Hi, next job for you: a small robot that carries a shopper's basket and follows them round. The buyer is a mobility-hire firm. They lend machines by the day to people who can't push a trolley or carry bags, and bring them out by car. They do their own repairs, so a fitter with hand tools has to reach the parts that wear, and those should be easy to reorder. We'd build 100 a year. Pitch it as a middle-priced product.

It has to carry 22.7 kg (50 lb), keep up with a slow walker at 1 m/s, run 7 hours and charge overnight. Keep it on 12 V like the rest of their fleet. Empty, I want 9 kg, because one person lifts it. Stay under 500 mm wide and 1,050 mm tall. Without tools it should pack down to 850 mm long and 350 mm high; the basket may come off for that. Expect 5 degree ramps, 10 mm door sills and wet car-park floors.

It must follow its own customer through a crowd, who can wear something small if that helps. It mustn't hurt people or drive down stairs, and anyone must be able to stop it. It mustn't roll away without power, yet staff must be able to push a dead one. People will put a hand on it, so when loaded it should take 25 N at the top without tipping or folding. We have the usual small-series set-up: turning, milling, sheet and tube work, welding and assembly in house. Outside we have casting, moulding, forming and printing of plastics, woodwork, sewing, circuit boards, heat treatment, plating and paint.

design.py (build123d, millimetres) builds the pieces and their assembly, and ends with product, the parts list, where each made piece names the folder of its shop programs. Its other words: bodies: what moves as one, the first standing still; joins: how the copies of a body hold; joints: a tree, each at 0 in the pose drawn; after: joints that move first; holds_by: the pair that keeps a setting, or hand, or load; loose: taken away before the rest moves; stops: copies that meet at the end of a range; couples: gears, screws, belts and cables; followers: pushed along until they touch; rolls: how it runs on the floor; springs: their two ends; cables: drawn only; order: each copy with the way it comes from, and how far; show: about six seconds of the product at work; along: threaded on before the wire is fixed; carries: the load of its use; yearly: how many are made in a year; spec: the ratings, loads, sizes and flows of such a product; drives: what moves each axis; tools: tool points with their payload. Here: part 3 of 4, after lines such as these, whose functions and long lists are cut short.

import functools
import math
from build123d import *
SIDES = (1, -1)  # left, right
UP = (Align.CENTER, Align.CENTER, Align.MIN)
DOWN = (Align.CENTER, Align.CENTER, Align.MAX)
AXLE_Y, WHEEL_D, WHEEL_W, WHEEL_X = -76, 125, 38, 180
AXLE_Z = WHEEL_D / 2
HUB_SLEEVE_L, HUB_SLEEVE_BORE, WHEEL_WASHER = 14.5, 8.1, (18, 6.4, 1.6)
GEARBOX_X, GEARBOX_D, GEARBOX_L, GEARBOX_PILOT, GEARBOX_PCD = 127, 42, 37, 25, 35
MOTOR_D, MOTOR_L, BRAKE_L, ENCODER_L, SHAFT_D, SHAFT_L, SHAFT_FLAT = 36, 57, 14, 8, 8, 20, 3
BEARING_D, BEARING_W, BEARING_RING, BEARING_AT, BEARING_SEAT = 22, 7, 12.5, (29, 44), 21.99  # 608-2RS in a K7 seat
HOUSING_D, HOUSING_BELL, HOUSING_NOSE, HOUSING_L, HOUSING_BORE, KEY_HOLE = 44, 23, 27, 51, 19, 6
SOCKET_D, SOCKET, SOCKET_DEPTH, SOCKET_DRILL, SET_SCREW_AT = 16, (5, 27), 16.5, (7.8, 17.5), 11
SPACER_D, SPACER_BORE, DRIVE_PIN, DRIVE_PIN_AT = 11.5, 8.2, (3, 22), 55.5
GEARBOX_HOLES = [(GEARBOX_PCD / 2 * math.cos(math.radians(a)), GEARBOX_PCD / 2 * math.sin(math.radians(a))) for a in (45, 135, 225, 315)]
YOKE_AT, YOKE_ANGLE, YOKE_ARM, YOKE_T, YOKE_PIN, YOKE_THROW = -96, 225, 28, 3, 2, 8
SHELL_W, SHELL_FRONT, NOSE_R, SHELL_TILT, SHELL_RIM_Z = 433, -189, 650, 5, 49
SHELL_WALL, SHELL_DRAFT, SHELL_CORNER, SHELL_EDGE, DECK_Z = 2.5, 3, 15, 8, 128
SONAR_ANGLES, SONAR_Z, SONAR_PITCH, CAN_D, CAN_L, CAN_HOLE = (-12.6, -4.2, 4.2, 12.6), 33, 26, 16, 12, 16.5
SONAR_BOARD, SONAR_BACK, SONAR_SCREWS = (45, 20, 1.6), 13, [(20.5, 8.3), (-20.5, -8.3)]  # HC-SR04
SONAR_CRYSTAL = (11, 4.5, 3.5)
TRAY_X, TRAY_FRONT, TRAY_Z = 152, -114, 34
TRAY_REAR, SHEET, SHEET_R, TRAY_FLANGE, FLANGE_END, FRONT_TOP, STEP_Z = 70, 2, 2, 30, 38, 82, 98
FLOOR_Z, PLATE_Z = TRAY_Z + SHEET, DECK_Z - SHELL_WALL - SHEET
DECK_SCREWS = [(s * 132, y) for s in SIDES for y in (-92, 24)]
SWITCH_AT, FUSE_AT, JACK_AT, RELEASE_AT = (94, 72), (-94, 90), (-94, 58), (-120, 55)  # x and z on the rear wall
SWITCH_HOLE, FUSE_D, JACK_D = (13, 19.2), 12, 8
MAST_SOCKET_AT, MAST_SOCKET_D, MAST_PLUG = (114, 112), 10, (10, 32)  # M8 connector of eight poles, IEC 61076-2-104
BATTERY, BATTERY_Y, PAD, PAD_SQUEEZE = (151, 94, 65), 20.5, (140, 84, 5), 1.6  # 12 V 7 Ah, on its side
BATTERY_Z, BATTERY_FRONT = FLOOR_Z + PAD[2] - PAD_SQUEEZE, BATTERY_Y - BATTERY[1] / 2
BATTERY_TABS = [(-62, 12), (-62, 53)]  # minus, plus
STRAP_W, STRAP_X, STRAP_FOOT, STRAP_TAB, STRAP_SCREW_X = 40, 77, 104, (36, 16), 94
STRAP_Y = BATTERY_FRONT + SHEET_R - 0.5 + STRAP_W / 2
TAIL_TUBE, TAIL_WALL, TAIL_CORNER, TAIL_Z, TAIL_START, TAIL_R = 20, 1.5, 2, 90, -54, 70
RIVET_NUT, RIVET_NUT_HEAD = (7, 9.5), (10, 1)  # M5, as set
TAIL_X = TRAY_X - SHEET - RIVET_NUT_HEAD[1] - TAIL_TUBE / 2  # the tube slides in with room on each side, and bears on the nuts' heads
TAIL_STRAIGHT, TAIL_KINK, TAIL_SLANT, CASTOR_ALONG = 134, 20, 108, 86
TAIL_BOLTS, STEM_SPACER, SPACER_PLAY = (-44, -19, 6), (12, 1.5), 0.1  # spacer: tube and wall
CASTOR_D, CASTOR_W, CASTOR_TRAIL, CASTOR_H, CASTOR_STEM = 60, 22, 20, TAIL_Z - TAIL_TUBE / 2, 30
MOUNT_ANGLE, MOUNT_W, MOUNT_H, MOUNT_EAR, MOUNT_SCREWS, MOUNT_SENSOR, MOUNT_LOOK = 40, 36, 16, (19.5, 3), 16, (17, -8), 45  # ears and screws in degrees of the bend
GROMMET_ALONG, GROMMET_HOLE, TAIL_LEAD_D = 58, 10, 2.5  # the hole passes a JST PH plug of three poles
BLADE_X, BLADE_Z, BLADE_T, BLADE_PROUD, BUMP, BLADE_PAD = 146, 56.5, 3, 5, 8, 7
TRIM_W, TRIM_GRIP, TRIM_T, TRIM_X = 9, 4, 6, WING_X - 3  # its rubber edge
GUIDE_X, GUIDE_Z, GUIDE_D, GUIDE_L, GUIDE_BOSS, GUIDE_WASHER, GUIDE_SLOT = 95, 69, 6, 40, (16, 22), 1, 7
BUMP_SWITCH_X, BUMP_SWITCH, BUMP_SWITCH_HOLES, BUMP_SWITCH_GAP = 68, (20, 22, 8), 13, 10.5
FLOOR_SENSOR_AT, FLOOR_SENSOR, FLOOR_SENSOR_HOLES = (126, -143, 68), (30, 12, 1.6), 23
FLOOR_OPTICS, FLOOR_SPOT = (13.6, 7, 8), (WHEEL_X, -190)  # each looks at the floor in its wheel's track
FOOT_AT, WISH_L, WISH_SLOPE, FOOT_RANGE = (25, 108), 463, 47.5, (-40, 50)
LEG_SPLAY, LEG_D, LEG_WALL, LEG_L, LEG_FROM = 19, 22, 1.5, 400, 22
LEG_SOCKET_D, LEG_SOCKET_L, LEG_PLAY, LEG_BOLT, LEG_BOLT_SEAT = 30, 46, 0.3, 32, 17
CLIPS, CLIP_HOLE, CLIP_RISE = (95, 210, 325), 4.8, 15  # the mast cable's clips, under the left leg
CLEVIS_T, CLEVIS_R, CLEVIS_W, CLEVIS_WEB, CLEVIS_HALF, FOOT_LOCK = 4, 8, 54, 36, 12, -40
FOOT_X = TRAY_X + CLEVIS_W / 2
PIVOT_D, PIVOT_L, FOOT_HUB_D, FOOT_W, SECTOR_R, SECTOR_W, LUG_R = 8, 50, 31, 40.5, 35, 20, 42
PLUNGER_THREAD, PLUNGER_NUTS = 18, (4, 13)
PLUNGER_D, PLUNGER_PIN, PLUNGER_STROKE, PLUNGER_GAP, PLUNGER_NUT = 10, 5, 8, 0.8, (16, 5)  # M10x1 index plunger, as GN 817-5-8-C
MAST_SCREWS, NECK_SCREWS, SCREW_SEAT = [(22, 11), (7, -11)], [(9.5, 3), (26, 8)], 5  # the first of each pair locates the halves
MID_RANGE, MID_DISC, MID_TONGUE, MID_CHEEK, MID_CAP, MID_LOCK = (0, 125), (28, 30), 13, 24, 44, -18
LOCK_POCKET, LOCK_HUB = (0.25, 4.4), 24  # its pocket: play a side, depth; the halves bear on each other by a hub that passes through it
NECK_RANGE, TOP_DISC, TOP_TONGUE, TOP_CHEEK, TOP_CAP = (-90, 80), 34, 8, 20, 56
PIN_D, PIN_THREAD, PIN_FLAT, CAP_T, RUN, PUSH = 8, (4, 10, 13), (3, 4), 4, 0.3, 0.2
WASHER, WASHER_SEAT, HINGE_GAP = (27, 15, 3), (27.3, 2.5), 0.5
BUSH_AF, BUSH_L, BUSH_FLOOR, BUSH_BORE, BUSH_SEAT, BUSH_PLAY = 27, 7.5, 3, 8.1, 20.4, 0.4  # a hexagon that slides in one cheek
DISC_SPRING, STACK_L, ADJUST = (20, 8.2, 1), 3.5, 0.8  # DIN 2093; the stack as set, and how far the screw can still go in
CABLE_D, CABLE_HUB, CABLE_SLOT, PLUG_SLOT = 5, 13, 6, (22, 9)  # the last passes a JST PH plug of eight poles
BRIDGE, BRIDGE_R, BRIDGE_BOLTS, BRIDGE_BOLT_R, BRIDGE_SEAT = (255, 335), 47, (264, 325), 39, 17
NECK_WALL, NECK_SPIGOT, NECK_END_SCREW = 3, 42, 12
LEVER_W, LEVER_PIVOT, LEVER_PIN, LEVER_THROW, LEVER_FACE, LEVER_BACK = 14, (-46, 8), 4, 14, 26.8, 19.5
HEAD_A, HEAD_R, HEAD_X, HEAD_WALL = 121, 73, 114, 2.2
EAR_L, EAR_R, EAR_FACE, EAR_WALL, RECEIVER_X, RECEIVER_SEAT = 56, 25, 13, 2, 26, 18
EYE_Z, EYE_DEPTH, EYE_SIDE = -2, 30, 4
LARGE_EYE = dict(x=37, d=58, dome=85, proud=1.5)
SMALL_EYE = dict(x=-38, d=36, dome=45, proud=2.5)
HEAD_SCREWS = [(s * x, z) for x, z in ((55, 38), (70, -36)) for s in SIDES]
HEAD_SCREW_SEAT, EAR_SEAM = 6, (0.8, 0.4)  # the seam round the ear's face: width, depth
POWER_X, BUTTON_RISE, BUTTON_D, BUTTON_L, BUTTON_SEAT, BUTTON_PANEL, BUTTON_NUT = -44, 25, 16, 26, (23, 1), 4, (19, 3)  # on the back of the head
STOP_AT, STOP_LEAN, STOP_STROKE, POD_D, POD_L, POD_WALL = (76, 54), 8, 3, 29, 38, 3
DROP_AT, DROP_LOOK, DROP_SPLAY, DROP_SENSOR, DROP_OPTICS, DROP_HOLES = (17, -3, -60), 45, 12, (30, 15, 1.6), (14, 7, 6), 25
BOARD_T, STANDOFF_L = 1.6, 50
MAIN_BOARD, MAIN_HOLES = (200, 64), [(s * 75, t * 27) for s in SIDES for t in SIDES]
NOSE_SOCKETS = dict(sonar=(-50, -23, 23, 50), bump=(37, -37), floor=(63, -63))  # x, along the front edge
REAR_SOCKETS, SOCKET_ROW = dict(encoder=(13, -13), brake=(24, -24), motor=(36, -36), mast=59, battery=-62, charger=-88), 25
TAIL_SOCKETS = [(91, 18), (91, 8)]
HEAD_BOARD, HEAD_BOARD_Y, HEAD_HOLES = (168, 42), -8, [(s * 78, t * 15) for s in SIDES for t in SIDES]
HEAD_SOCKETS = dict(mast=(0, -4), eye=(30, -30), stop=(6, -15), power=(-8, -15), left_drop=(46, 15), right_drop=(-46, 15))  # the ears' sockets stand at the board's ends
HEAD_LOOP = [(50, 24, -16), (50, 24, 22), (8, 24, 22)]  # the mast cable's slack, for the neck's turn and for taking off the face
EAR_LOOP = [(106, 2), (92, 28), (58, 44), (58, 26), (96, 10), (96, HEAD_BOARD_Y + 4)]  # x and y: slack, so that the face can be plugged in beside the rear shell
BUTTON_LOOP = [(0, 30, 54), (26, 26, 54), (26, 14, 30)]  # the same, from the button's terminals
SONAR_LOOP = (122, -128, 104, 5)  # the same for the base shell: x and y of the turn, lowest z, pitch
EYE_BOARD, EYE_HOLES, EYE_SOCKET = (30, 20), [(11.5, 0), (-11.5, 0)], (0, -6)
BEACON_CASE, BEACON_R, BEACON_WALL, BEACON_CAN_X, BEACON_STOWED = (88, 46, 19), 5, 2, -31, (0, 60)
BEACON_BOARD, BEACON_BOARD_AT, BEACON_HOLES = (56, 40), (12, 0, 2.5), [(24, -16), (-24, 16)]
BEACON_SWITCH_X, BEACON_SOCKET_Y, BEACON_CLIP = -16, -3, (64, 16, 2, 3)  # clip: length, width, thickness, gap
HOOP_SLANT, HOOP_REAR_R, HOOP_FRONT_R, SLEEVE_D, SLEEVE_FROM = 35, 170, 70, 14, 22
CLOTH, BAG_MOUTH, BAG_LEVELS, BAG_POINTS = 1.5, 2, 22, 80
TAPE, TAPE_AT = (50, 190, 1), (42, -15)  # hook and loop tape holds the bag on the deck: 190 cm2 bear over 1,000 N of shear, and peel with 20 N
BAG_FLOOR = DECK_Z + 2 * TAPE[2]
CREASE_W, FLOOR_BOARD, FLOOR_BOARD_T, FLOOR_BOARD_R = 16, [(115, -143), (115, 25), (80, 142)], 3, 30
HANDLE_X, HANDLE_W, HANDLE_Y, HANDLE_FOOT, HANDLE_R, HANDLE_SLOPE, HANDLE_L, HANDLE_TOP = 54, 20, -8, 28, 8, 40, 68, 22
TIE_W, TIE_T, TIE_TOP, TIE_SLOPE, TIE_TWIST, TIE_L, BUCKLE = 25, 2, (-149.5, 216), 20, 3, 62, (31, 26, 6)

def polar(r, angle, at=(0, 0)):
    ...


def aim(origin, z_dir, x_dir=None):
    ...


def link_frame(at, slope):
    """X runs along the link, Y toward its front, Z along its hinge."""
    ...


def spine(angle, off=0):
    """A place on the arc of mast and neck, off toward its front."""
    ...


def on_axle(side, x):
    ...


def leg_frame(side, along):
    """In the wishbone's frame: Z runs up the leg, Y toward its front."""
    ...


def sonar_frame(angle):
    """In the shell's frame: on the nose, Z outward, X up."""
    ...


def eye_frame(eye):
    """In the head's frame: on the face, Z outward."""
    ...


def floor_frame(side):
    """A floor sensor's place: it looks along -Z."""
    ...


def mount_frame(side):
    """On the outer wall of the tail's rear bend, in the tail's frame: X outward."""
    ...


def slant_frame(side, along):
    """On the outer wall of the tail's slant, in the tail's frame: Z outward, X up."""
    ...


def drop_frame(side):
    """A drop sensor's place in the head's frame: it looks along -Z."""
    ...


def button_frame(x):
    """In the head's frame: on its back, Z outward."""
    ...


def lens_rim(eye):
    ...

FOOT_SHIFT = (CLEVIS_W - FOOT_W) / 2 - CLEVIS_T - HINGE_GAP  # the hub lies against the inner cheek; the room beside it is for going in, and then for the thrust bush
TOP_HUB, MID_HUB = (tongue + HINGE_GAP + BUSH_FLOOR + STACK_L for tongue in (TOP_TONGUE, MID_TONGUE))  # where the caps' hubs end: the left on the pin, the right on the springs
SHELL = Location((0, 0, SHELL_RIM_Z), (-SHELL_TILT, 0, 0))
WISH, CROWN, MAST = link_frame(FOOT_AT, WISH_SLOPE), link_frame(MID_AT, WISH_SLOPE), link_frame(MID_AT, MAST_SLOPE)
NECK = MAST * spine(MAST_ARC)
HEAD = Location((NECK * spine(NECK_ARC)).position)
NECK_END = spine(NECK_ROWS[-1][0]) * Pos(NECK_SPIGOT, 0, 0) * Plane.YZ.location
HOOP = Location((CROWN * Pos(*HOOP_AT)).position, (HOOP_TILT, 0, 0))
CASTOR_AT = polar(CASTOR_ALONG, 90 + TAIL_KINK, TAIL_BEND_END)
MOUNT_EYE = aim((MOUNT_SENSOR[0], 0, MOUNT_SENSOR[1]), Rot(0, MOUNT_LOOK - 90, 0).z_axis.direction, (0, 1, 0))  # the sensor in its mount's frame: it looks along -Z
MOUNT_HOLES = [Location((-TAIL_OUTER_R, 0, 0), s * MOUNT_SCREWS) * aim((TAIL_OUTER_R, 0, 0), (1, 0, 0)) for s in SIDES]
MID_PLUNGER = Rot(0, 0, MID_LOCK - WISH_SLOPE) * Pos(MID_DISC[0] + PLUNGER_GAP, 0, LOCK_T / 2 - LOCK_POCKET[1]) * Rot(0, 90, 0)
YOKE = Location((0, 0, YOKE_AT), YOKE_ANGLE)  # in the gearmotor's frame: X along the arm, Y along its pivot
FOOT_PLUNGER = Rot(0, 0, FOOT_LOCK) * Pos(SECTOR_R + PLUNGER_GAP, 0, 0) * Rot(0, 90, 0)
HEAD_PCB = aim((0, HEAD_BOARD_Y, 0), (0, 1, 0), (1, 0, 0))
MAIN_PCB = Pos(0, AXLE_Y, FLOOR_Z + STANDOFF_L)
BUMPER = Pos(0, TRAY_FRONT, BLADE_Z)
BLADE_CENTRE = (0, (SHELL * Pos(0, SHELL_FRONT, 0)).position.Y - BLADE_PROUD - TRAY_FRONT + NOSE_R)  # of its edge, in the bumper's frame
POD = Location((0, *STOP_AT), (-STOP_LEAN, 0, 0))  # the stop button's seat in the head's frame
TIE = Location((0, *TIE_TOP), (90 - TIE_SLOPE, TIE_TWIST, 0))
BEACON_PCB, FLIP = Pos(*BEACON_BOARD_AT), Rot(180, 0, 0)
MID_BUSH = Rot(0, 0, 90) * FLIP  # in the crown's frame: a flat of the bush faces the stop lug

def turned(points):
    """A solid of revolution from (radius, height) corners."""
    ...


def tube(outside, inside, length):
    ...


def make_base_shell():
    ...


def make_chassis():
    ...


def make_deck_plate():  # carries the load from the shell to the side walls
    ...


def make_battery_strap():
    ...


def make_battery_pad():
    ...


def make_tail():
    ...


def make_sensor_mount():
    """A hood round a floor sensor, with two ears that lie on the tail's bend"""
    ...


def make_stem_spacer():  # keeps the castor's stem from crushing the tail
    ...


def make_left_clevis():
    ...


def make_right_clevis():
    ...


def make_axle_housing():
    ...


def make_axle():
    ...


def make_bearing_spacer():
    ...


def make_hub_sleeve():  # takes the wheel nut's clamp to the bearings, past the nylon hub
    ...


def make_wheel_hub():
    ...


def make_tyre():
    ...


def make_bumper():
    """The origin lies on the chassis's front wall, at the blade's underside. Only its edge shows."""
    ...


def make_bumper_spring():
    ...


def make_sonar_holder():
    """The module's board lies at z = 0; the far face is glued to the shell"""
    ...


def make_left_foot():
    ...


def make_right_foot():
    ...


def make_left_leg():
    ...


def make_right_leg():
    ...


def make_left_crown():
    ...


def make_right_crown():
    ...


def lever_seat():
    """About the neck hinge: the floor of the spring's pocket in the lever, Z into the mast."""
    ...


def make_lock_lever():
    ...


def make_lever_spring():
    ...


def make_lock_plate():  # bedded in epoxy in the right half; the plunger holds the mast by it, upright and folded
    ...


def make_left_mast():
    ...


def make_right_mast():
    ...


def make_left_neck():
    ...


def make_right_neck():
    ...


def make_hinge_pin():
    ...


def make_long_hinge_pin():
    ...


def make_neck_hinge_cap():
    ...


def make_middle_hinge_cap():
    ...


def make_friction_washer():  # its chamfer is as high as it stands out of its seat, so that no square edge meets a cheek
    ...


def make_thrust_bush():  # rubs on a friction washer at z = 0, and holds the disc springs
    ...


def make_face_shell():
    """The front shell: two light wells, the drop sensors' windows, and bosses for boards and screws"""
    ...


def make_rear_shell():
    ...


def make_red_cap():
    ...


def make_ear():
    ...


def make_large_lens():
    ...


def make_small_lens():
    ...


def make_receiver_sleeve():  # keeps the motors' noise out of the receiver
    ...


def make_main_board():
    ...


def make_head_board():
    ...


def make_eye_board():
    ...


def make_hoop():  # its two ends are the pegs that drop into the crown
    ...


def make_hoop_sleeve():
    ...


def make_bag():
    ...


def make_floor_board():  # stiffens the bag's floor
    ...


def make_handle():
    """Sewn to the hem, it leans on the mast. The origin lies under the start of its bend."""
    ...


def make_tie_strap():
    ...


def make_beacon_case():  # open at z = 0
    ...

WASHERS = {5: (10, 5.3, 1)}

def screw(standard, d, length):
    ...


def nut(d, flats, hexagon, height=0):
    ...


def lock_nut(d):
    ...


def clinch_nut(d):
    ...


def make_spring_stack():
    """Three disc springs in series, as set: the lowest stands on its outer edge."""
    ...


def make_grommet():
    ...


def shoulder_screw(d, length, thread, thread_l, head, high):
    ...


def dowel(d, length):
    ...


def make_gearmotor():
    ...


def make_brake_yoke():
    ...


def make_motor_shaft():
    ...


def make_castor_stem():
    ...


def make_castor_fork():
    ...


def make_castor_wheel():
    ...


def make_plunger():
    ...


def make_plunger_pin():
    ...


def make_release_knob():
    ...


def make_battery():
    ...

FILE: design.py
def make_main_switch():
    w, h = SWITCH_HOLE[0] - 0.2, SWITCH_HOLE[1] - 0.2
    with BuildPart() as part:
        with BuildSketch(Plane.YZ):
            half = [(h / 2 + 1, 2), (h / 2 + 1, 0), (h / 2, 0), (h / 2, -SHEET - 0.05), (h / 2 + 0.6, -SHEET - 0.05), (h / 2, -8), (h / 2, -12)]
            Polygon(*half[::-1], (7, 2), (7, 5), (-7, 2.5), (-7, 2), *[(-y, z) for y, z in half], align=None)
        extrude(amount=w / 2, both=True)
        Box(w + 2, h + 2, 2, align=UP)
        with Locations(*[(0, s * 4, -12) for s in SIDES]):
            Box(4.8, 0.8, 7, align=DOWN)
    return part.part


def make_fuse_holder():
    return turned([(0, -32), (1.5, -32), (1.5, -26), (5, -26), (5, -10), (FUSE_D / 2, -10), (FUSE_D / 2, 0), (7.5, 0), (7.5, 3), (6.5, 3), (6, 12), (0, 12)])


def make_rivet_nut():
    (d, length), (head, high) = RIVET_NUT, RIVET_NUT_HEAD
    r, bulge = d / 2, -high - TAIL_WALL
    return turned([(r - 0.6, 0), (head / 2 - 0.6, 0), (head / 2, 0.4 - high), (head / 2, -high), (r, -high), (r, bulge), (r + 0.9, bulge), (r + 0.9, bulge - 1.2), (r, bulge - 1.5),
                   (r, -high - length), (2.5, -high - length), (2.5, bulge - 1.5), (r - 0.6, bulge - 1.2)])


def make_mast_socket():
    r = MAST_SOCKET_D / 2
    return turned([(0, -10), (r - 0.5, -10), (r - 0.5, -4.5), (r + 1.5, -4.5), (r + 1.5, -SHEET), (r, -SHEET), (r, 7), (4, 7), (4, 0), (0, 0)])


def make_mast_plug():
    r, length = MAST_PLUG[0] / 2, MAST_PLUG[1]
    return turned([(0, 1), (4, 1), (4, 7), (r, 7), (r, length - 6), (r - 1.5, length), (0, length)])


def button_body(collar):
    """A push button for a 16 mm hole, from its terminals to the rim of its collar."""
    r = BUTTON_D / 2
    return [(0, -BUTTON_L - 4), (2.5, -BUTTON_L - 4), (2.5, -BUTTON_L), (r - 0.5, -BUTTON_L), (r - 0.5, -12), (r, -12), (r, 0), (collar, 0), (collar, 2.5)]


def make_stop_button():
    return turned(button_body(11) + [(4.05, 2.5), (4.05, -9), (0, -9)])


def make_stop_knob():
    z = 3 + STOP_STROKE
    return turned([(0, -5), (4, -5), (4, z), (14.5, z), (14.5, z + 4), (12, z + 7), (6, z + 9), (0, z + 9.5)])


def make_power_button():
    return turned(button_body(9.5) + [(7, 2.5), (7, 3.5), (0, 3.5)])


def sensor_module(size, optics, socket_w, holes):
    with BuildPart() as part:
        Box(*size, align=UP)
        Box(*optics, align=DOWN)
        Box(socket_w, 4.5, 8, align=UP)
        with GridLocations(holes, 1, 2, 1):
            Hole(1.2)
    return part.part


def make_drop_sensor():
    return sensor_module(DROP_SENSOR, DROP_OPTICS, 10, DROP_HOLES)


def make_jack():
    return turned([(0, -13), (3.25, -13), (3.25, -8), (JACK_D / 2, -8), (JACK_D / 2, 0), (5, 0), (5, 2), (2.8, 2), (2.8, -7), (0, -7)])


def make_bumper_trim():
    """About the centre of the blade's edge."""
    arc = math.degrees(math.asin(TRIM_X / NOSE_R))
    with BuildPart() as part:
        with BuildSketch(Plane.XZ.rotated((0, 0, -90 - arc))) as section:
            with Locations((NOSE_R - TRIM_GRIP, BLADE_T / 2)):
                Rectangle(TRIM_W, TRIM_T, align=(Align.MIN, Align.CENTER))
                fillet(section.vertices().group_by(Axis.X)[-1], TRIM_T / 2 - 0.5)
                Rectangle(TRIM_GRIP, BLADE_T, align=(Align.MIN, Align.CENTER), mode=Mode.SUBTRACT)
        revolve(axis=Axis.Z, revolution_arc=2 * arc)
    return part.part

def make_bump_switch():
    with BuildPart() as part:
        Box(*BUMP_SWITCH, align=UP)
        with GridLocations(BUMP_SWITCH_HOLES, 1, 2, 1):
            Hole(1.2)
        with Locations(aim((0, BUMP_SWITCH[1] / 2, BUMP_SWITCH[2] / 2), (0, 1, 0))):
            Hole(2.05, BUMP_SWITCH[1] - 2)
        with Locations(*[(x, -BUMP_SWITCH[1] / 2, BUMP_SWITCH[2] / 2) for x in (-7, 0)]):
            Box(0.6, 3, 2, align=(Align.CENTER, Align.MAX, Align.CENTER))
    return part.part


def make_floor_sensor():
    return sensor_module(FLOOR_SENSOR, FLOOR_OPTICS, 8, FLOOR_SENSOR_HOLES)


def can():
    """A 40 kHz transducer with its cone in the mouth."""
    r = CAN_D / 2
    return turned([(0, 0), (r, 0), (r, CAN_L - 0.5), (r - 0.5, CAN_L), (r - 2.2, CAN_L), (r - 2.2, CAN_L - 3), (3.4, CAN_L - 3), (3.4, CAN_L - 1), (0, CAN_L - 2.5)])


def make_sonar():
    with BuildPart() as part:
        Box(*SONAR_BOARD, align=DOWN)
        add([Pos(s * SONAR_PITCH / 2, 0, 0) * can() for s in SIDES])
        Box(10, 4.5, 8, align=DOWN)
        with Locations((0, SONAR_BOARD[1] / 2 - 3)):
            Box(*SONAR_CRYSTAL, align=UP)
        with Locations(*SONAR_SCREWS):
            Hole(1, 2)
    return part.part


def make_receiver():
    with BuildPart() as part:
        add(can())
        with Locations(*[(0, s * 4, 0) for s in SIDES]):
            Cylinder(0.5, 4, align=DOWN)
    return part.part


def make_cable_clip():
    """About the leg's axis, which runs along X."""
    r, out = CLIP_HOLE / 2, LEG_D / 2
    with BuildPart() as part:
        add(turned([(0, out - 5), (r - 0.8, out - 5), (r + 0.5, out - 2), (r - 0.05, out - 2), (r - 0.05, out), (0, out)]))
        with BuildSketch(Plane.YZ):
            with Locations((0, out)):
                RectangleRounded(CABLE_D + 3.5, CLIP_RISE - out + 3, 1, align=(Align.CENTER, Align.MIN))
            with Locations((0, CLIP_RISE)):
                Circle(CABLE_D / 2, mode=Mode.SUBTRACT)
                Rectangle(CABLE_D - 1.5, CABLE_D, align=(Align.CENTER, Align.MIN), mode=Mode.SUBTRACT)
        extrude(amount=4, both=True)
    return part.part


def make_tape():
    with BuildPart() as part:
        Box(*TAPE, align=UP)
    return part.part


def make_buckle():
    w, h, t = BUCKLE
    with BuildPart() as part:
        with BuildSketch() as outline:
            Polygon((-w / 2, 0), (-w / 2, -h / 2), (-8, -h), (8, -h), (w / 2, -h / 2), (w / 2, 0), align=None)
            fillet(outline.vertices(), 3)
        extrude(amount=t / 2, both=True)
        Box(TIE_W, 12, TIE_T, mode=Mode.SUBTRACT)
    return part.part


# ---------------------------------------------------------------- places of the small parts

CASTORS = [Pos(s * CASTOR_AT[0], CASTOR_AT[1], 0) for s in SIDES]
CASTOR_AXLE = aim((0, CASTOR_TRAIL, CASTOR_D / 2), (1, 0, 0))
DRIVES = [on_axle(s, GEARBOX_X) for s in SIDES]
MOTORS = [DRIVES[0], DRIVES[1] * Rot(0, 0, -90)]  # so that both yokes point the same way
YOKES = [at * YOKE for at in MOTORS]
TAIL = Pos(0, 0, TAIL_Z)
MOUNTS = [TAIL * mount_frame(s) for s in SIDES]
CLEVISES = [link_frame(FOOT_AT, 0) * Pos(0, 0, s * FOOT_X) for s in SIDES]
PLUNGERS = [at * FOOT_PLUNGER for at in CLEVISES] + [CROWN * MID_PLUNGER]
LEGS = [WISH * leg_frame(s, LEG_FROM) for s in SIDES]
LEG_BOLTS = [at * turn for s, at in zip(SIDES, LEGS) for turn in (Location((0, 0, LEG_BOLT), (90, 0, 0)), Location((0, 0, LEG_L - LEG_BOLT), (0, s * 90, 0)))]
HINGE_SIDES = [at * turn for at in (NECK, MAST) for turn in (Pos(), FLIP)]
FOOT_HUBS = [at * Pos(0, 0, -s * FOOT_SHIFT) for s, at in zip(SIDES, CLEVISES)]
WASHER_SEATS = [at * turn * Pos(0, 0, half - WASHER_SEAT[1]) for at, half in ((NECK, TOP_TONGUE), (MAST, MID_TONGUE), *[(at, FOOT_W / 2) for at in FOOT_HUBS]) for turn in (Pos(), FLIP)]
BUSHES = [at * Pos(0, 0, half + HINGE_GAP) for at, half in ((NECK * FLIP, TOP_TONGUE), (CROWN * MID_BUSH, MID_TONGUE), *[(at * Rot(0, 0, FOOT_LOCK) * turn, FOOT_W / 2) for at, turn in zip(FOOT_HUBS, (Pos(), FLIP))])]
SONARS = [SHELL * sonar_frame(a) * Pos(0, 0, -SONAR_BACK) for a in SONAR_ANGLES]
BUMP_SWITCHES = [BUMPER * Pos(s * BUMP_SWITCH_X, -BUMP_SWITCH_GAP - BUMP_SWITCH[1] / 2, BLADE_PAD) for s in SIDES]
FLOOR_SENSORS, TAIL_SENSORS, DROP_SENSORS = [floor_frame(s) for s in SIDES], [at * MOUNT_EYE for at in MOUNTS], [HEAD * drop_frame(s) for s in SIDES]
GROMMETS = [TAIL * slant_frame(s, GROMMET_ALONG) for s in SIDES]
GUIDES = [aim((s * GUIDE_X, TRAY_FRONT - GUIDE_WASHER, GUIDE_Z), (0, -1, 0)) for s in SIDES]
SWITCH, FUSE, JACK, MAST_SOCKET = (aim((x, TRAY_REAR, z), (0, 1, 0), (1, 0, 0)) for x, z in (SWITCH_AT, FUSE_AT, JACK_AT, MAST_SOCKET_AT))
RELEASE = aim((RELEASE_AT[0], TRAY_REAR - PLUNGER_THREAD, RELEASE_AT[1]), (0, 1, 0), (1, 0, 0))
EARS = [HEAD * Location((s * HEAD_X, 0, 0), (0, 90 - 90 * s, 0)) for s in SIDES]
RECEIVERS = [at * aim((RECEIVER_X, CAN_L + 0.5 - EAR_FACE, 0), (0, -1, 0), (1, 0, 0)) for at in EARS]
EYES = [HEAD * eye_frame(eye) for eye in (LARGE_EYE, SMALL_EYE)]
EYE_PCBS = [at * Pos(0, 0, -EYE_DEPTH - BOARD_T) for at in EYES]
LEVER_SEAT = NECK * lever_seat()
STOP, POWER = BUTTONS = [HEAD * POD * Rot(0, 0, 30), HEAD * button_frame(POWER_X)]
BEACON = Pos(*BEACON_STOWED, BAG_FLOOR + CLOTH + FLOOR_BOARD_T + BEACON_CASE[2]) * FLIP
TRANSMITTER = BEACON * Pos(BEACON_CAN_X, 0, BEACON_CASE[2] - 1 - CAN_L)


def point(frame, *at):
    return [round(v, 2) for v in (frame * Pos(*at)).position]


def way(frame, *along):
    return [round(v, 4) for v in (frame * Pos(*along)).position - frame.position]


def copies(name, *numbers):
    return [f"{name}-{n}" for n in numbers]


def lead(d, colour, *stretches):
    """A cable along the corners of its stretches (body, corner, ...), each bent at a little over three diameters."""
    stops = [(body, Vector(corner)) for body, *corners in stretches for corner in corners]
    ways = [(b - a).normalized() for (_, a), (_, b) in zip(stops, stops[1:])]
    through = [(*stops[0], ways[0])]
    for (body, corner), before, after in zip(stops[1:], ways, ways[1:]):
        back = 3.2 * d * math.tan(math.radians(before.get_angle(after)) / 2)
        through += [(body, corner - before * back, before), (body, corner + after * back, after)]
    through.append((*stops[-1], ways[-1]))
    through = [b for a, b in zip([None] + through, through) if a is None or (b[1] - a[1]).length > 0.5]
    return {"d": d, "finish": f"{colour} plastic", "through": [[body, [round(v, 2) for v in at], [round(v, 4) for v in along]] for body, at, along in through]}


def pair(d, apart, *stretches):
    """Two leads side by side, out and back; the red one lies toward apart."""
    return [lead(d, colour, *[(body, *[Vector(corner) + Vector(apart) * s for corner in corners]) for body, *corners in stretches]) for s, colour in zip(SIDES, ("red", "black"))]


def harness():
    top, nose, row = FLOOR_Z + STANDOFF_L + BOARD_T, AXLE_Y - MAIN_BOARD[1] / 2, AXLE_Y + SOCKET_ROW
    high, behind = top + 26, BATTERY_FRONT - 4.5
    plug = lambda x: [(x, row, high), (x, row, top + 6)]
    nose_plug = lambda x, z=0: [(x, nose - 16 - z, top + 2.5), (x, nose + 2, top + 2.5)]
    from_motor = lambda x, r: ("base", (x, AXLE_Y + r, AXLE_Z), (x, behind, AXLE_Z), (x, behind, high), *plug(x))
    head_plug = lambda name: [point(HEAD * HEAD_PCB, *HEAD_SOCKETS[name], BOARD_T + z) for z in (20, 6)]
    minus, plus = ((x - 4, BATTERY_FRONT - 3, BATTERY_Z + z) for x, z in BATTERY_TABS)
    battery, charger = REAR_SOCKETS["battery"], REAR_SOCKETS["charger"]
    wrap, beside, slanted = CABLE_HUB + CABLE_D / 2 + 0.6, (-1, 0, 0), (-0.8, 0, 0.8)  # most of the main board's sockets have plus toward -x

    def sonar_way(n, at, x):
        """Over 380 long and looped across the nose: it is plugged in while the shell lies in front of the chassis."""
        (turn, back, low, pitch), (x0, y0, _) = SONAR_LOOP, point(at, 0, 0, -16)
        far, z = -math.copysign(turn, x0), low + n * pitch
        return ("base", point(at, 0, 0, -8), point(at, 0, 0, -16), (x0, y0, z), (far, y0, z), (far, back, z), (x, back, z), *nose_plug(x, nose - 16 - back))

    def button_way(at, name, below, *first):
        start = point(at, 0, 0, -BUTTON_L - below)
        return ("neck", point(at, 0, 0, -BUTTON_L - 4), start, *[point(HEAD, start[0] + x, y, z) for x, y, z in (*first, *BUTTON_LOOP)], *head_plug(name))

    def tail_way(side, at, socket):
        """Into the tube ahead of the castor, out of its front end, and over the main board."""
        on_slant = lambda along, up, out: point(TAIL * slant_frame(side, along), up, 0, out)
        inside, (x, y), corner = -0.75 * TAIL_TUBE, socket, point(at, 0, 0, 15)
        return ("base", point(at, 0, 0, 8), corner, (*corner[:2], TAIL_Z + 16), on_slant(TAIL_SLANT, 14, 8), on_slant(GROMMET_ALONG + 20, 0, 14), on_slant(GROMMET_ALONG, 0, 14), on_slant(GROMMET_ALONG, 0, inside),
                on_slant(-11, 0, inside), (side * (TAIL_X + TAIL_TUBE / 2 + inside), TAIL_START - 9, TAIL_Z), (side * (MAIN_BOARD[0] / 2 + 14), AXLE_Y + y, high + 4),
                (x, AXLE_Y + y, high + 4), (x, AXLE_Y + y, top + 6))

    eye = lambda n, z: point(YOKES[n], YOKE_ARM, 0, z)
    bowden = [(RELEASE_AT[0], *eye(1, 0)[1:]), (RELEASE_AT[0], BATTERY_FRONT, eye(1, 0)[2]), point(RELEASE, 0, 0, -30)]

    pairs = [
        pair(1.8, beside, ("base", point(JACK, 0, 0, -13), (JACK_AT[0], 34, JACK_AT[1]), (-84, 22, high + 4), (charger - 1.25, row, high + 4), plug(charger - 1.25)[1])),
        *[pair(1.8, beside, from_motor(x, MOTOR_D / 2 - 0.5)) for x in REAR_SOCKETS["motor"]],
        *[pair(1.5, beside, from_motor(x, MOTOR_D / 2 - 1)) for x in REAR_SOCKETS["brake"]],
        *[pair(1.5, slanted, sonar_way(n, at, x)) for n, (at, x) in enumerate(zip(SONARS, NOSE_SOCKETS["sonar"]))],
        *[pair(1.5, beside, ("bumper", *[point(at, -3.5, -BUMP_SWITCH[1] / 2 - y, z) for y, z in ((3, 4), (10, 4), (10, 22))]), ("base", *nose_plug(x))) for at, x in zip(BUMP_SWITCHES, NOSE_SOCKETS["bump"])],
        *[pair(1.5, (0, 1, 0), ("bumper", point(at, 0, 0, 8), point(at, 0, 0, 22)), ("base", *nose_plug(x, -6))) for at, x in zip(FLOOR_SENSORS, NOSE_SOCKETS["floor"])],
        *[pair(1.5, (0, 0, s), ("neck", point(at, 0, 0, -3), point(at, 0, 0, -13), *[point(HEAD, s * x, y, 0) for x, y in EAR_LOOP], point(HEAD, s * (HEAD_BOARD[0] / 2 - 2), EAR_LOOP[-1][1], 0)))
          for s, at in zip(SIDES, RECEIVERS)],
        *[pair(1.8, (1, 0, 0), ("neck", point(at, *EYE_SOCKET, -6), point(at, *EYE_SOCKET, -20), point(HEAD, x, HEAD_BOARD_Y - 11, -34), point(HEAD, x, HEAD_BOARD_Y + 4, -34),
                             point(HEAD, x, HEAD_BOARD_Y + 4, 2 - HEAD_BOARD[1] / 2))) for at, x in zip(EYE_PCBS, HEAD_SOCKETS["eye"])],
        pair(1.5, beside, button_way(STOP, "stop", 11, (0, 52, 20))), pair(1.5, slanted, button_way(POWER, "power", 14)),
        *[pair(1.5, slanted, ("neck", point(at, 0, 0, 8), point(at, 0, 0, 24), *head_plug(name))) for at, name in zip(DROP_SENSORS, ("left_drop", "right_drop"))],
        pair(1, (0, 1, 0), ("basket", point(TRANSMITTER, 0, 0, -2), point(TRANSMITTER, 10, -BEACON_SOCKET_Y, -2), point(BEACON * BEACON_PCB, 2 - BEACON_BOARD[0] / 2, BEACON_SOCKET_Y, 4)))]
    return [
        *[cable for both in pairs for cable in both],
        lead(2.8, "red", ("base", plus, (FUSE_AT[0], *plus[1:]), point(FUSE, 0, 0, -32))),
        lead(2.8, "red", ("base", point(FUSE, 0, -5, -22), (FUSE_AT[0], TRAY_REAR - 22, high), (SWITCH_AT[0], 34, high), (SWITCH_AT[0], 34, SWITCH_AT[1] + 4), point(SWITCH, 0, -4, -19))),
        lead(2.8, "red", ("base", point(SWITCH, 0, 4, -19), (SWITCH_AT[0], 22, SWITCH_AT[1] - 4), (SWITCH_AT[0], 22, high), (battery + 2, -10, high), *plug(battery + 2))),
        lead(2.8, "black", ("base", minus, (-88, *minus[1:]), (-88, minus[1] - 8, high - 6), (battery - 2, row, high - 6), plug(battery - 2)[1])),
        lead(1.8, "orange", ("base", point(FUSE, 0, -5, -25), (FUSE_AT[0], TRAY_REAR - 25, high - 4), (FUSE_AT[0], 10, high), *plug(charger + 2.5))),
        *[lead(3, "grey", from_motor(x, MOTOR_D / 2 - 2.5)) for x in REAR_SOCKETS["encoder"]],
        *[lead(TAIL_LEAD_D, "grey", tail_way(*way)) for way in zip(SIDES, TAIL_SENSORS, TAIL_SOCKETS)],
        # The release's sheath bears on the right yoke, and its wire goes on to the left one
        lead(4, "black", ("right yoke", eye(1, YOKE_T / 2)), ("base", *bowden, point(RELEASE, 0, 0, 0))),
        lead(1.2, "grey", ("left yoke", eye(0, YOKE_T / 2)), ("right yoke", eye(1, 0)), ("base", *bowden), ("release", point(RELEASE, 0, 0, 3))),
        lead(CABLE_D, "black", ("base", (REAR_SOCKETS["mast"], row, top + 6), (REAR_SOCKETS["mast"], row, high), (MAST_SOCKET_AT[0], 10, MAST_SOCKET_AT[1]), point(MAST_SOCKET, 0, 0, -10))),
        lead(CABLE_D, "black",
             ("base", point(MAST_SOCKET, 0, 0, MAST_PLUG[1]), point(MAST_SOCKET, 0, 0, MAST_PLUG[1] + 36)),
             ("wishbone", point(LEGS[0], -58, -62, CLIPS[0] - 25), point(LEGS[0], -42, -20, CLIPS[0] - 50), point(LEGS[0], 0, -CLIP_RISE, CLIPS[0] - 26), point(LEGS[0], 0, -CLIP_RISE, CLIPS[-1] + 12),
              point(CROWN, -95, -45, 8), point(CROWN, *polar(58, 260, polar(wrap, 170)), CABLE_SLOT / 2)),
             ("mast", point(MAST, *polar(wrap / math.cos(math.radians(25)), 115), CABLE_SLOT / 2), point(MAST, 76, wrap, CABLE_SLOT / 2), point(MAST * spine(21, -14), 0, 0, 0),
              point(MAST * spine(30, -15), 0, 0, 0), point(MAST * spine(39, -15), 0, 0, 0)),
             ("neck", point(NECK, 0, -wrap - 0.3, 0), point(NECK * spine(9, -12), 0, 0, 0), point(NECK * spine(25, -6), 0, 0, 0), point(NECK * NECK_END, 0, 0, -24),
              point(NECK * NECK_END, 0, 0, 22), *[point(HEAD, *at) for at in HEAD_LOOP], head_plug("mast")[1]))]


def put(names, direction=None, travel=30, **more):
    step = {"put": names if isinstance(names, list) else [names], **more}
    return step | {"from": list(direction), "travel": travel} if direction else step


def group(name, *steps):
    return {"group": name, "steps": list(steps)}


def drive_steps(n, s):
    out, back, first, second = (s, 0, 0), (-s, 0, 0), 2 * n - 1, 2 * n
    return [
        group(f"axle {n}", put(f"Axle housing-{n}"), put([f"Bearing outer ring-{first}", f"Bearing inner ring-{first}"], back, 45), put(f"Bearing spacer-{n}", out),
              put([f"Bearing outer ring-{second}", f"Bearing inner ring-{second}"], out), put(f"Axle-{n}", back, 90), put(f"Drive pin-{n}", (0, 0, 1))),
        put(f"@axle {n}", path=[[-s * 86, 0, 0], [0, 0, 100]]),
        put([f"Gearmotor-{n}", f"Motor shaft-{n}", f"Brake yoke-{n}"], path=[[-s * (SHAFT_L + 1), 0, 0], [0, 0, 45], [-s * 10, 0, 0], [0, 0, 60]]),
        put(copies("Gearbox screw", *range(4 * n - 3, 4 * n + 1)), out, 45), put(f"Set screw-{n}", (0, 0, 1), 70)]


def wheel_steps(n, s):
    return [group(f"wheel {n}", put(f"Wheel hub-{n}"), put(f"Hub sleeve-{n}", (-s, 0, 0)), put(f"Tyre-{n}", (s, 0, 0), 45)), put(f"@wheel {n}", (s, 0, 0), 50), put(f"Wheel washer-{n}", (s, 0, 0)), put(f"Wheel nut-{n}", (s, 0, 0))]


def washer_steps(first):
    return [put(f"Friction washer-{first + k}", (s, 0, 0), 10) for k, s in enumerate(SIDES)]


def brake_steps(n):
    return [put(f"{name}-{n}", way(BUSHES[n - 1], 0, 0, 1), 20) for name in ("Thrust bush", "Spring stack")]


def sensor_steps(name, first, at):
    return [put(name, way(at, 0, 0, 1), 40), put(copies("Sensor screw", first, first + 1), way(at, 0, 0, 1), 40)]


def leg_group(n, hand):
    at, bolts = LEGS[n - 1], (2 * n - 1, 2 * n)
    return group(f"{hand} side", put(f"{hand} leg-1"), *[put(copies("Cable clip", 1, 2, 3), way(at, 0, -1, 0), 10)] * (n == 1), put(f"{hand} foot-1", way(at, 0, 0, -1), 55), put(f"{hand} crown-1", way(at, 0, 0, 1), 55),
                 *washer_steps(2 * n + 3),
                 *[step for k in bolts for step in (put(f"Leg bolt-{k}", way(LEG_BOLTS[k - 1], 0, 0, 1), 45), put(f"Leg nut-{k}", way(LEG_BOLTS[k - 1], 0, 0, -1), 12))])


def assembly_order():
    up, down, left, right, front, rear = (0, 0, 1), (0, 0, -1), (1, 0, 0), (-1, 0, 0), (0, -1, 0), (0, 1, 0)
    outs, neck_axis = [way(at, 0, 0, 1) for at in PLUNGERS], way(NECK * NECK_END, 0, 0, 1)
    plunger = lambda n: [group(f"plunger {n}", put([f"Plunger-{n}", f"Plunger pin-{n}"]), put(f"Plunger nut-{n}", [-v for v in outs[n - 1]])), put(f"@plunger {n}", outs[n - 1])]
    return [
        put("Chassis-1"), put(copies("Clinch nut", *range(1, 7)), down, 5), put("Pivot nut-1", right, 5), put("Pivot nut-2", left, 5),
        group("bumper", put("Bumper-1"), *[put([f"Bump switch-{n}", f"Bump switch button-{n}"], up) for n in (1, 2)], put(copies("Switch screw", 1, 2, 3, 4), up),
              *[step for n, at in enumerate(FLOOR_SENSORS, 1) for step in (put(f"Floor sensor-{n}", path=[[10 * v for v in way(at, 0, 0, 1)], [0, 0, 30]]), put(copies("Sensor screw", 2 * n - 1, 2 * n), way(at, 0, 0, 1), 10))],
              put("Bumper trim-1", front)),
        put("@bumper", front), put(copies("Guide washer", 1, 2), up), put(copies("Bumper spring", 1, 2), up), put(copies("Guide screw", 1, 2), front, 90), put(copies("Guide nut", 1, 2), rear, 12),
        group("tail", put("Tail-1"), put(copies("Rivet nut", 1, 2, 3), left), put(copies("Rivet nut", 4, 5, 6), right), put(copies("Stem spacer", 1, 2), up),
              *[put(f"Grommet-{n}", way(at, 0, 0, 1), 10) for n, at in enumerate(GROMMETS, 1)]),
        put("@tail", rear, 130), put("Left clevis-1", left), put("Right clevis-1", right),
        put(copies("Tail bolt", 1, 2, 3), left, 60), put(copies("Tail bolt", 4, 5, 6), right, 60),
        *drive_steps(1, 1), *drive_steps(2, -1),
        put(copies("Standoff", 1, 2, 3, 4), up, 60), put(copies("Board screw", 5, 6, 7, 8), down),
        *[put([f"Castor stem-{n}", f"Castor fork-{n}", f"Castor wheel-{n}"], down, 40) for n in (1, 2)], put(copies("Castor nut", 1, 2), up),
        *[step for n, at in enumerate(MOUNTS, 1) for step in (
            group(f"tail sensor {n}", put(f"Sensor mount-{n}"), *sensor_steps(f"Floor sensor-{n + 2}", 2 * n + 3, at * MOUNT_EYE)), put(f"@tail sensor {n}", way(at, 1, 0, 0)),
            *[put(f"Mount screw-{2 * n - 1 + k}", way(at * hole, 0, 0, 1)) for k, hole in enumerate(MOUNT_HOLES)])],
        *wheel_steps(1, 1), *wheel_steps(2, -1),
        put(["Main switch-1", "Fuse holder-1", "Jack-1"], rear, 40), put(["Fuse holder nut-1", "Jack nut-1", "Mast socket-1"], front, 35), put("Mast socket nut-1", rear),
        put(["Release bush-1", "Release knob-1"], rear, 40), put("Release nut-1", path=[[0, -35, 0], [22, 0, 0], [0, 0, 100]]),
        put("Battery pad-1", up, 90), put("Battery-1", up, 100), put("Battery strap-1", up, 100), put(copies("Strap screw", 1, 2), up, 100),
        put("Main board-1", up, 50), put(copies("Board screw", 1, 2, 3, 4), up, 50),
        *[group(f"sonar {n}", put(f"Sonar holder-{n}"), put(f"Sonar-{n}", way(at, 0, 0, -1), 15), put(copies("Sonar screw", 2 * n - 1, 2 * n), way(at, 0, 0, -1), 10)) for n, at in enumerate(SONARS, 1)],
        group("shell", put("Base shell-1"), *[put(f"@sonar {n}", way(at, 0, 0, -1), 15) for n, at in enumerate(SONARS, 1)]),
        group("neck", put("Left neck-1"), put("Right neck-1", right), put(copies("Link screw", 3, 4), right), *washer_steps(1)),
        group("right half", put("Right mast-1"), put("Lock plate-1", left)),
        group("mast", put("Left mast-1"), *[put(name, way(LEVER_SEAT, 0, 0, -1), 40) for name in ("Lever spring-1", "Lock lever-1")], put("Lever pin-1", right), put("Hinge pin-1", right, 45),
              put("@neck", right, 60), put("@right half", right, 45), put(copies("Link screw", 1, 2), right), *washer_steps(3),
              put("Neck hinge cap-1", left), put("Cap screw-1", left), *brake_steps(1), put("Neck hinge cap-2", right), put("Cap screw-2", right)),
        leg_group(1, "Left"), leg_group(2, "Right"),
        group("wishbone", put("@Left side"), put("Long hinge pin-1", right, 45), put("@mast", right, 60), put("Plunger nut-4", right),
              put("@Right side", right, 60), put(copies("Crown bolt", 1, 2), right, 50), put(copies("Crown nut", 1, 2), left),
              put("Middle hinge cap-1", left), put("Cap screw-3", left), *brake_steps(2), put("Middle hinge cap-2", right), put("Cap screw-4", right), *plunger(3)),
        # The feet enter their forks with 4.5 mm to spare, and the legs spring a millimetre apart under 10 N; the brakes are then closed along the axis
        put("@wishbone", (0, *polar(1, 70)), 120), *brake_steps(3), *brake_steps(4), put("Pivot screw-1", left, 70), put("Pivot screw-2", right, 70), *plunger(1), *plunger(2),
        put("Deck plate-1", path=[[0, 0, 20], [0, -260, 0]]), put("@shell", path=[[0, 0, 95], [0, -320, 0]]), put(copies("Deck screw", 1, 2, 3, 4), up), put(copies("Hook tape", 1, 2), up), put("Mast plug-1", rear, 10),
        group("back", put("Rear shell-1"), put("Button nut-1", path=[[30 * v for v in way(STOP, 0, 0, -1)], [0, -30, 4], [0, -60, 0]]), put(["Stop button-1", "Stop knob-1"], way(STOP, 0, 0, 1), 35),
              put("Power button-1", way(POWER, 0, 0, 1), 35), put("Button nut-2", way(POWER, 0, 0, -1))),
        put("@back", neck_axis, 60), put(copies("Neck screw", 1, 2), neck_axis, 60),
        *[group(f"ear {n}", put(f"Ear-{n}"), put(f"Receiver sleeve-{n}", front), put(f"Receiver-{n}", front)) for n in (1, 2)], put("@ear 1", front), put("@ear 2", front),
        group("face", put("Face shell-1"), put("Large lens-1", way(EYES[0], 0, 0, 1)), put("Small lens-1", way(EYES[1], 0, 0, 1)),
              *[step for n, at in enumerate(EYES, 1) for step in (put(f"Eye board-{n}", way(at, 0, 0, -1), 50), put(copies("Eye screw", 2 * n - 1, 2 * n), way(at, 0, 0, -1), 50))],
              *[step for n, at in enumerate(DROP_SENSORS, 1) for step in sensor_steps(f"Drop sensor-{n}", 2 * n + 7, at)], put("Head board-1", rear), put(copies("Head board screw", 1, 2, 3, 4), rear)),
        put("@face", front, 70), put("Red cap-1", up, 60), put(copies("Head screw", 1, 2, 3, 4), rear, 70),
        group("tie", put("Tie strap-1"), put("Buckle-1", way(TIE, 0, -1, 0), 10)),
        group("basket", put("Bag-1"), put("@tie", front), put("Hoop sleeve-1", up), put("Handle-1", up), put(copies("Loop tape", 1, 2), down),
              put("Hoop-1", along="Hoop sleeve-1"), put("Floor board-1", path=[[0, 0, 60], [0, 40, 260]])),
        put("@basket", way(CROWN, 0, 1, 0), 600),
        group("beacon", put("Beacon case-1"), put("Transmitter-1", up), put("Beacon board-1", up), put("Beacon lid-1", up), put(copies("Beacon screw", 1, 2), up)), put("@beacon", up, 320)]


if __name__ == "__main__":
    m3x8, m4x10, m4x40 = screw("ISO7380", 3, 8), screw("ISO7380", 4, 10), screw("ISO7380", 4, 40)
    st22, st29 = screw("TAPPING", 2.2, 6.5), screw("TAPPING", 2.9, 13)
    outer_ring, inner_ring = tube(BEARING_D, BEARING_RING + 0.1, BEARING_W), tube(BEARING_RING, SHAFT_D, BEARING_W)
    housing, axle, hub, tyre, gearmotor, motor_shaft = make_axle_housing(), make_axle(), make_wheel_hub(), make_tyre(), make_gearmotor(), make_motor_shaft()
    holder, sonar, ear, plunger, plunger_pin = make_sonar_holder(), make_sonar(), make_ear(), make_plunger(), make_plunger_pin()
    tail_bolts = [aim((s * TRAY_X, y, TAIL_Z), (s, 0, 0)) for s in SIDES for y in TAIL_BOLTS]
    assembly = Compound(children=[
        Location() * make_chassis(),  # Chassis-1
        *[Pos(x, y, z) * FLIP * clinch_nut(4) for x, y, z in [(*at, PLATE_Z - SHEET) for at in DECK_SCREWS] + [(s * STRAP_SCREW_X, STRAP_Y, TRAY_Z) for s in SIDES]],  # Clinch nut
        Pos(0, 0, PLATE_Z) * make_deck_plate(),  # Deck plate-1
        SHELL * make_base_shell(),  # Base shell-1
        *[Pos(*at, DECK_Z) * m4x10 for at in DECK_SCREWS],  # Deck screw
        *[at * holder for at in SONARS],  # Sonar holder
        *[at * sonar for at in SONARS],  # Sonar
        *[at * Pos(*hole, -SONAR_BOARD[2]) * FLIP * screw("TAPPING", 1.7, 6) for at in SONARS for hole in SONAR_SCREWS],  # Sonar screw
        BUMPER * make_bumper(),  # Bumper-1
        BUMPER * Pos(*BLADE_CENTRE) * make_bumper_trim(),  # Bumper trim-1
        *[at * make_bumper_spring() for at in GUIDES],  # Bumper spring
        *[at * Pos(0, 0, GUIDE_L) * shoulder_screw(GUIDE_D, GUIDE_L, 5, 9.5, 10, 4.5) for at in GUIDES],  # Guide screw
        *[at * FLIP * tube(*WASHERS[5]) for at in GUIDES],  # Guide washer
        *[at * Pos(0, 0, -SHEET - GUIDE_WASHER) * FLIP * lock_nut(5) for at in GUIDES],  # Guide nut
        *[at * make_bump_switch() for at in BUMP_SWITCHES],  # Bump switch
        *[at * aim((0, BUMP_SWITCH[1] / 2 + BUMP_SWITCH_GAP, BUMP_SWITCH[2] / 2), (0, -1, 0)) * dowel(4, BUMP_SWITCH_GAP + 9) for at in BUMP_SWITCHES],  # Bump switch button
        *[at * Pos(s * BUMP_SWITCH_HOLES / 2, 0, BUMP_SWITCH[2]) * screw("TAPPING", 2.2, 13) for at in BUMP_SWITCHES for s in SIDES],  # Switch screw
        *[at * make_floor_sensor() for at in FLOOR_SENSORS + TAIL_SENSORS],  # Floor sensor
        *[at * Pos(s * apart / 2, 0, BOARD_T) * st22 for places, apart in ((FLOOR_SENSORS + TAIL_SENSORS, FLOOR_SENSOR_HOLES), (DROP_SENSORS, DROP_HOLES)) for at in places for s in SIDES],  # Sensor screw
        *[at * gearmotor for at in MOTORS],  # Gearmotor
        *[at * make_brake_yoke() for at in YOKES],  # Brake yoke
        *[at * motor_shaft for at in DRIVES],  # Motor shaft
        *[at * housing for at in DRIVES],  # Axle housing
        *[at * Pos(*hole, HOUSING_BELL + SHEET) * screw("ISO4762", 4, 30) for at in DRIVES for hole in GEARBOX_HOLES],  # Gearbox screw
        *[at * Pos(0, 0, z) * outer_ring for at in DRIVES for z in BEARING_AT],  # Bearing outer ring
        *[at * Pos(0, 0, z) * inner_ring for at in DRIVES for z in BEARING_AT],  # Bearing inner ring
        *[at * Pos(0, 0, BEARING_AT[0] + BEARING_W) * make_bearing_spacer() for at in DRIVES],  # Bearing spacer
        *[at * axle for at in DRIVES],  # Axle
        *[at * aim((SHAFT_FLAT + 5, 0, SET_SCREW_AT), (1, 0, 0)) * turned([(0, -5), (1.55, -5), (2, -4.5), (2, 0), (0, 0)]) for at in DRIVES],  # Set screw

        *[at * aim((-DRIVE_PIN[1] / 2, 0, DRIVE_PIN_AT), (1, 0, 0)) * dowel(*DRIVE_PIN) for at in DRIVES],  # Drive pin
        *[on_axle(s, WHEEL_X) * hub for s in SIDES],  # Wheel hub
        *[on_axle(s, WHEEL_X) * tyre for s in SIDES],  # Tyre
        *[at * Pos(0, 0, HOUSING_L) * make_hub_sleeve() for at in DRIVES],  # Hub sleeve
        *[at * Pos(0, 0, HOUSING_L + HUB_SLEEVE_L) * tube(*WHEEL_WASHER) for at in DRIVES],  # Wheel washer
        *[at * Pos(0, 0, HOUSING_L + HUB_SLEEVE_L + WHEEL_WASHER[2]) * lock_nut(6) for at in DRIVES],  # Wheel nut
        TAIL * make_tail(),  # Tail-1
        *[at * make_sensor_mount() for at in MOUNTS],  # Sensor mount
        *[at * hole * Pos(0, 0, MOUNT_EAR[1]) * screw("TAPPING", 2.9, 9.5) for at in MOUNTS for hole in MOUNT_HOLES],  # Mount screw
        *[at * make_grommet() for at in GROMMETS],  # Grommet
        *[at * Pos(0, 0, -SHEET) * make_rivet_nut() for at in tail_bolts],  # Rivet nut
        *[at * Pos(0, 0, CASTOR_H + TAIL_WALL) * make_stem_spacer() for at in CASTORS],  # Stem spacer
        CLEVISES[0] * make_left_clevis(),  # Left clevis-1
        CLEVISES[1] * make_right_clevis(),  # Right clevis-1
        *[at * Pos(0, 0, CLEVIS_T) * screw("ISO7380", 5, 20) for at in tail_bolts],  # Tail bolt
        *[at * make_castor_stem() for at in CASTORS],  # Castor stem
        *[at * make_castor_fork() for at in CASTORS],  # Castor fork
        *[at * CASTOR_AXLE * make_castor_wheel() for at in CASTORS],  # Castor wheel
        *[at * Pos(0, 0, CASTOR_H + TAIL_TUBE) * lock_nut(8) for at in CASTORS],  # Castor nut
        Pos(0, BATTERY_Y, FLOOR_Z) * make_battery_pad(),  # Battery pad-1
        Pos(0, BATTERY_Y, BATTERY_Z) * make_battery(),  # Battery-1
        Pos(0, STRAP_Y, FLOOR_Z) * make_battery_strap(),  # Battery strap-1
        *[Pos(s * STRAP_SCREW_X, STRAP_Y, FLOOR_Z + SHEET) * screw("ISO7380", 4, 6) for s in SIDES],  # Strap screw
        SWITCH * make_main_switch(),  # Main switch-1
        FUSE * make_fuse_holder(),  # Fuse holder-1
        FUSE * Pos(0, 0, -SHEET) * FLIP * nut(FUSE_D, 18, 6),  # Fuse holder nut-1
        MAST_SOCKET * make_mast_socket(),  # Mast socket-1
        MAST_SOCKET * nut(MAST_SOCKET_D, *PLUNGER_NUT),  # Mast socket nut-1
        MAST_SOCKET * make_mast_plug(),  # Mast plug-1
        JACK * make_jack(),  # Jack-1
        JACK * Pos(0, 0, -SHEET) * FLIP * nut(JACK_D, 13, 4),  # Jack nut-1
        RELEASE * plunger,  # Release bush-1
        RELEASE * make_release_knob(),  # Release knob-1
        RELEASE * Pos(0, 0, PLUNGER_THREAD - SHEET) * FLIP * nut(PLUNGER_D, *PLUNGER_NUT),  # Release nut-1
        *[MAIN_PCB * Pos(*at, -STANDOFF_L) * nut(3, 5.5, STANDOFF_L) for at in MAIN_HOLES],  # Standoff
        MAIN_PCB * make_main_board(),  # Main board-1
        *[MAIN_PCB * Pos(*at, z) * turn * m3x8 for z, turn in ((BOARD_T, Pos()), (-STANDOFF_L - SHEET, FLIP)) for at in MAIN_HOLES],  # Board screw
        WISH * Pos(0, 0, FOOT_X) * make_left_foot(),  # Left foot-1
        WISH * Pos(0, 0, -FOOT_X) * make_right_foot(),  # Right foot-1
        *[at * Pos(0, 0, BUSH_FLOOR + STACK_L) * shoulder_screw(PIVOT_D, PIVOT_L, 6, 11, 13, 3) for at in BUSHES[2:]],  # Pivot screw
        *[aim((s * (TRAY_X - SHEET), *FOOT_AT), (-s, 0, 0)) * clinch_nut(6) for s in SIDES],  # Pivot nut
        *[at * plunger for at in PLUNGERS],  # Plunger
        *[at * plunger_pin for at in PLUNGERS],  # Plunger pin
        *[at * Pos(0, 0, z) * nut(PLUNGER_D, *PLUNGER_NUT) for at, z in zip(PLUNGERS + PLUNGERS[2:], [CLEVIS_WEB + CLEVIS_T - SECTOR_R - PLUNGER_GAP] * 2 + [*PLUNGER_NUTS[::-1]])],  # Plunger nut
        LEGS[0] * make_left_leg(),  # Left leg-1
        LEGS[1] * make_right_leg(),  # Right leg-1
        *[LEGS[0] * aim((0, 0, z), (0, -1, 0), (0, 0, 1)) * make_cable_clip() for z in CLIPS],  # Cable clip
        *[at * Pos(0, 0, LEG_BOLT_SEAT) * m4x40 for at in LEG_BOLTS],  # Leg bolt
        *[at * FLIP * Pos(0, 0, LEG_BOLT_SEAT) * lock_nut(4) for at in LEG_BOLTS],  # Leg nut
        CROWN * make_left_crown(),  # Left crown-1
        CROWN * make_right_crown(),  # Right crown-1
        *[CROWN * Pos(*polar(BRIDGE_BOLT_R, a), -BRIDGE_SEAT) * FLIP * m4x40 for a in BRIDGE_BOLTS],  # Crown bolt
        *[CROWN * Pos(*polar(BRIDGE_BOLT_R, a), BRIDGE_SEAT) * lock_nut(4) for a in BRIDGE_BOLTS],  # Crown nut
        MAST * make_left_mast(),  # Left mast-1
        MAST * make_right_mast(),  # Right mast-1
        MAST * Pos(0, 0, -LOCK_POCKET[1]) * make_lock_plate(),  # Lock plate-1
        NECK * make_left_neck(),  # Left neck-1
        NECK * make_right_neck(),  # Right neck-1
        *[link * spine(*at) * Pos(0, 0, -SCREW_SEAT) * FLIP * st29 for link, screws in ((MAST, MAST_SCREWS), (NECK, NECK_SCREWS)) for at in screws],  # Link screw
        NECK * make_hinge_pin(),  # Hinge pin-1
        CROWN * make_long_hinge_pin(),  # Long hinge pin-1
        *[at * make_friction_washer() for at in WASHER_SEATS],  # Friction washer
        *[at * Rot(0, 0, 90) * make_thrust_bush() for at in BUSHES],  # Thrust bush
        *[at * Pos(0, 0, BUSH_FLOOR) * make_spring_stack() for at in BUSHES],  # Spring stack
        *[at * Pos(0, 0, TOP_HUB) * make_neck_hinge_cap() for at in HINGE_SIDES[:2]],  # Neck hinge cap
        *[at * Pos(0, 0, MID_HUB) * make_middle_hinge_cap() for at in HINGE_SIDES[2:]],  # Middle hinge cap
        *[at * Pos(0, 0, cheek + CAP_T / 2 - 2.2) * screw("ISO7380", 4, 12) for at, cheek in zip(HINGE_SIDES, (TOP_CHEEK, TOP_CHEEK, MID_CHEEK, MID_CHEEK))],  # Cap screw
        NECK * make_lock_lever(),  # Lock lever-1
        NECK * Pos(*LEVER_PIVOT, -12) * dowel(LEVER_PIN, 24),  # Lever pin-1
        LEVER_SEAT * make_lever_spring(),  # Lever spring-1
        HEAD * make_rear_shell(),  # Rear shell-1
        *[NECK * NECK_END * Pos(0, s * NECK_END_SCREW, 3) * screw("TAPPING", 3.5, 16) for s in SIDES],  # Neck screw
        STOP * make_stop_button(),  # Stop button-1
        STOP * make_stop_knob(),  # Stop knob-1
        POWER * make_power_button(),  # Power button-1
        *[at * Pos(0, 0, -BUTTON_PANEL) * FLIP * nut(BUTTON_D, *BUTTON_NUT) for at in BUTTONS],  # Button nut
        HEAD * make_face_shell(),  # Face shell-1
        *[at * make_drop_sensor() for at in DROP_SENSORS],  # Drop sensor
        HEAD * make_red_cap(),  # Red cap-1
        *[HEAD * aim((x, HEAD_SCREW_SEAT, z), (0, 1, 0)) * screw("TAPPING", 2.9, 16) for x, z in HEAD_SCREWS],  # Head screw
        *[at * ear for at in EARS],  # Ear
        *[at * make_receiver_sleeve() for at in RECEIVERS],  # Receiver sleeve
        *[at * make_receiver() for at in RECEIVERS],  # Receiver
        EYES[0] * Pos(0, 0, lens_rim(LARGE_EYE) - EYE_SIDE) * make_large_lens(),  # Large lens-1
        EYES[1] * Pos(0, 0, lens_rim(SMALL_EYE) - EYE_SIDE) * make_small_lens(),  # Small lens-1
        *[at * make_eye_board() for at in EYE_PCBS],  # Eye board
        *[at * Pos(*hole, 0) * FLIP * st22 for at in EYE_PCBS for hole in EYE_HOLES],  # Eye screw
        HEAD * HEAD_PCB * make_head_board(),  # Head board-1
        *[HEAD * HEAD_PCB * Pos(*hole, BOARD_T) * st22 for hole in HEAD_HOLES],  # Head board screw
        HOOP * make_hoop(),  # Hoop-1
        HOOP * make_hoop_sleeve(),  # Hoop sleeve-1
        HOOP * make_bag(),  # Bag-1
        *[Pos(s * TAPE_AT[0], TAPE_AT[1], DECK_Z) * make_tape() for s in SIDES],  # Hook tape
        *[Pos(s * TAPE_AT[0], TAPE_AT[1], DECK_Z + TAPE[2]) * make_tape() for s in SIDES],  # Loop tape
        Pos(0, 0, BAG_FLOOR + CLOTH) * make_floor_board(),  # Floor board-1
        HOOP * Pos(0, HANDLE_Y, SLEEVE_D / 2 - 0.6) * make_handle(),  # Handle-1
        TIE * make_tie_strap(),  # Tie strap-1
        TIE * Pos(0, 6 - TIE_L, TIE_T / 2) * make_buckle(),  # Buckle-1
        BEACON * make_beacon_case(),  # Beacon case-1
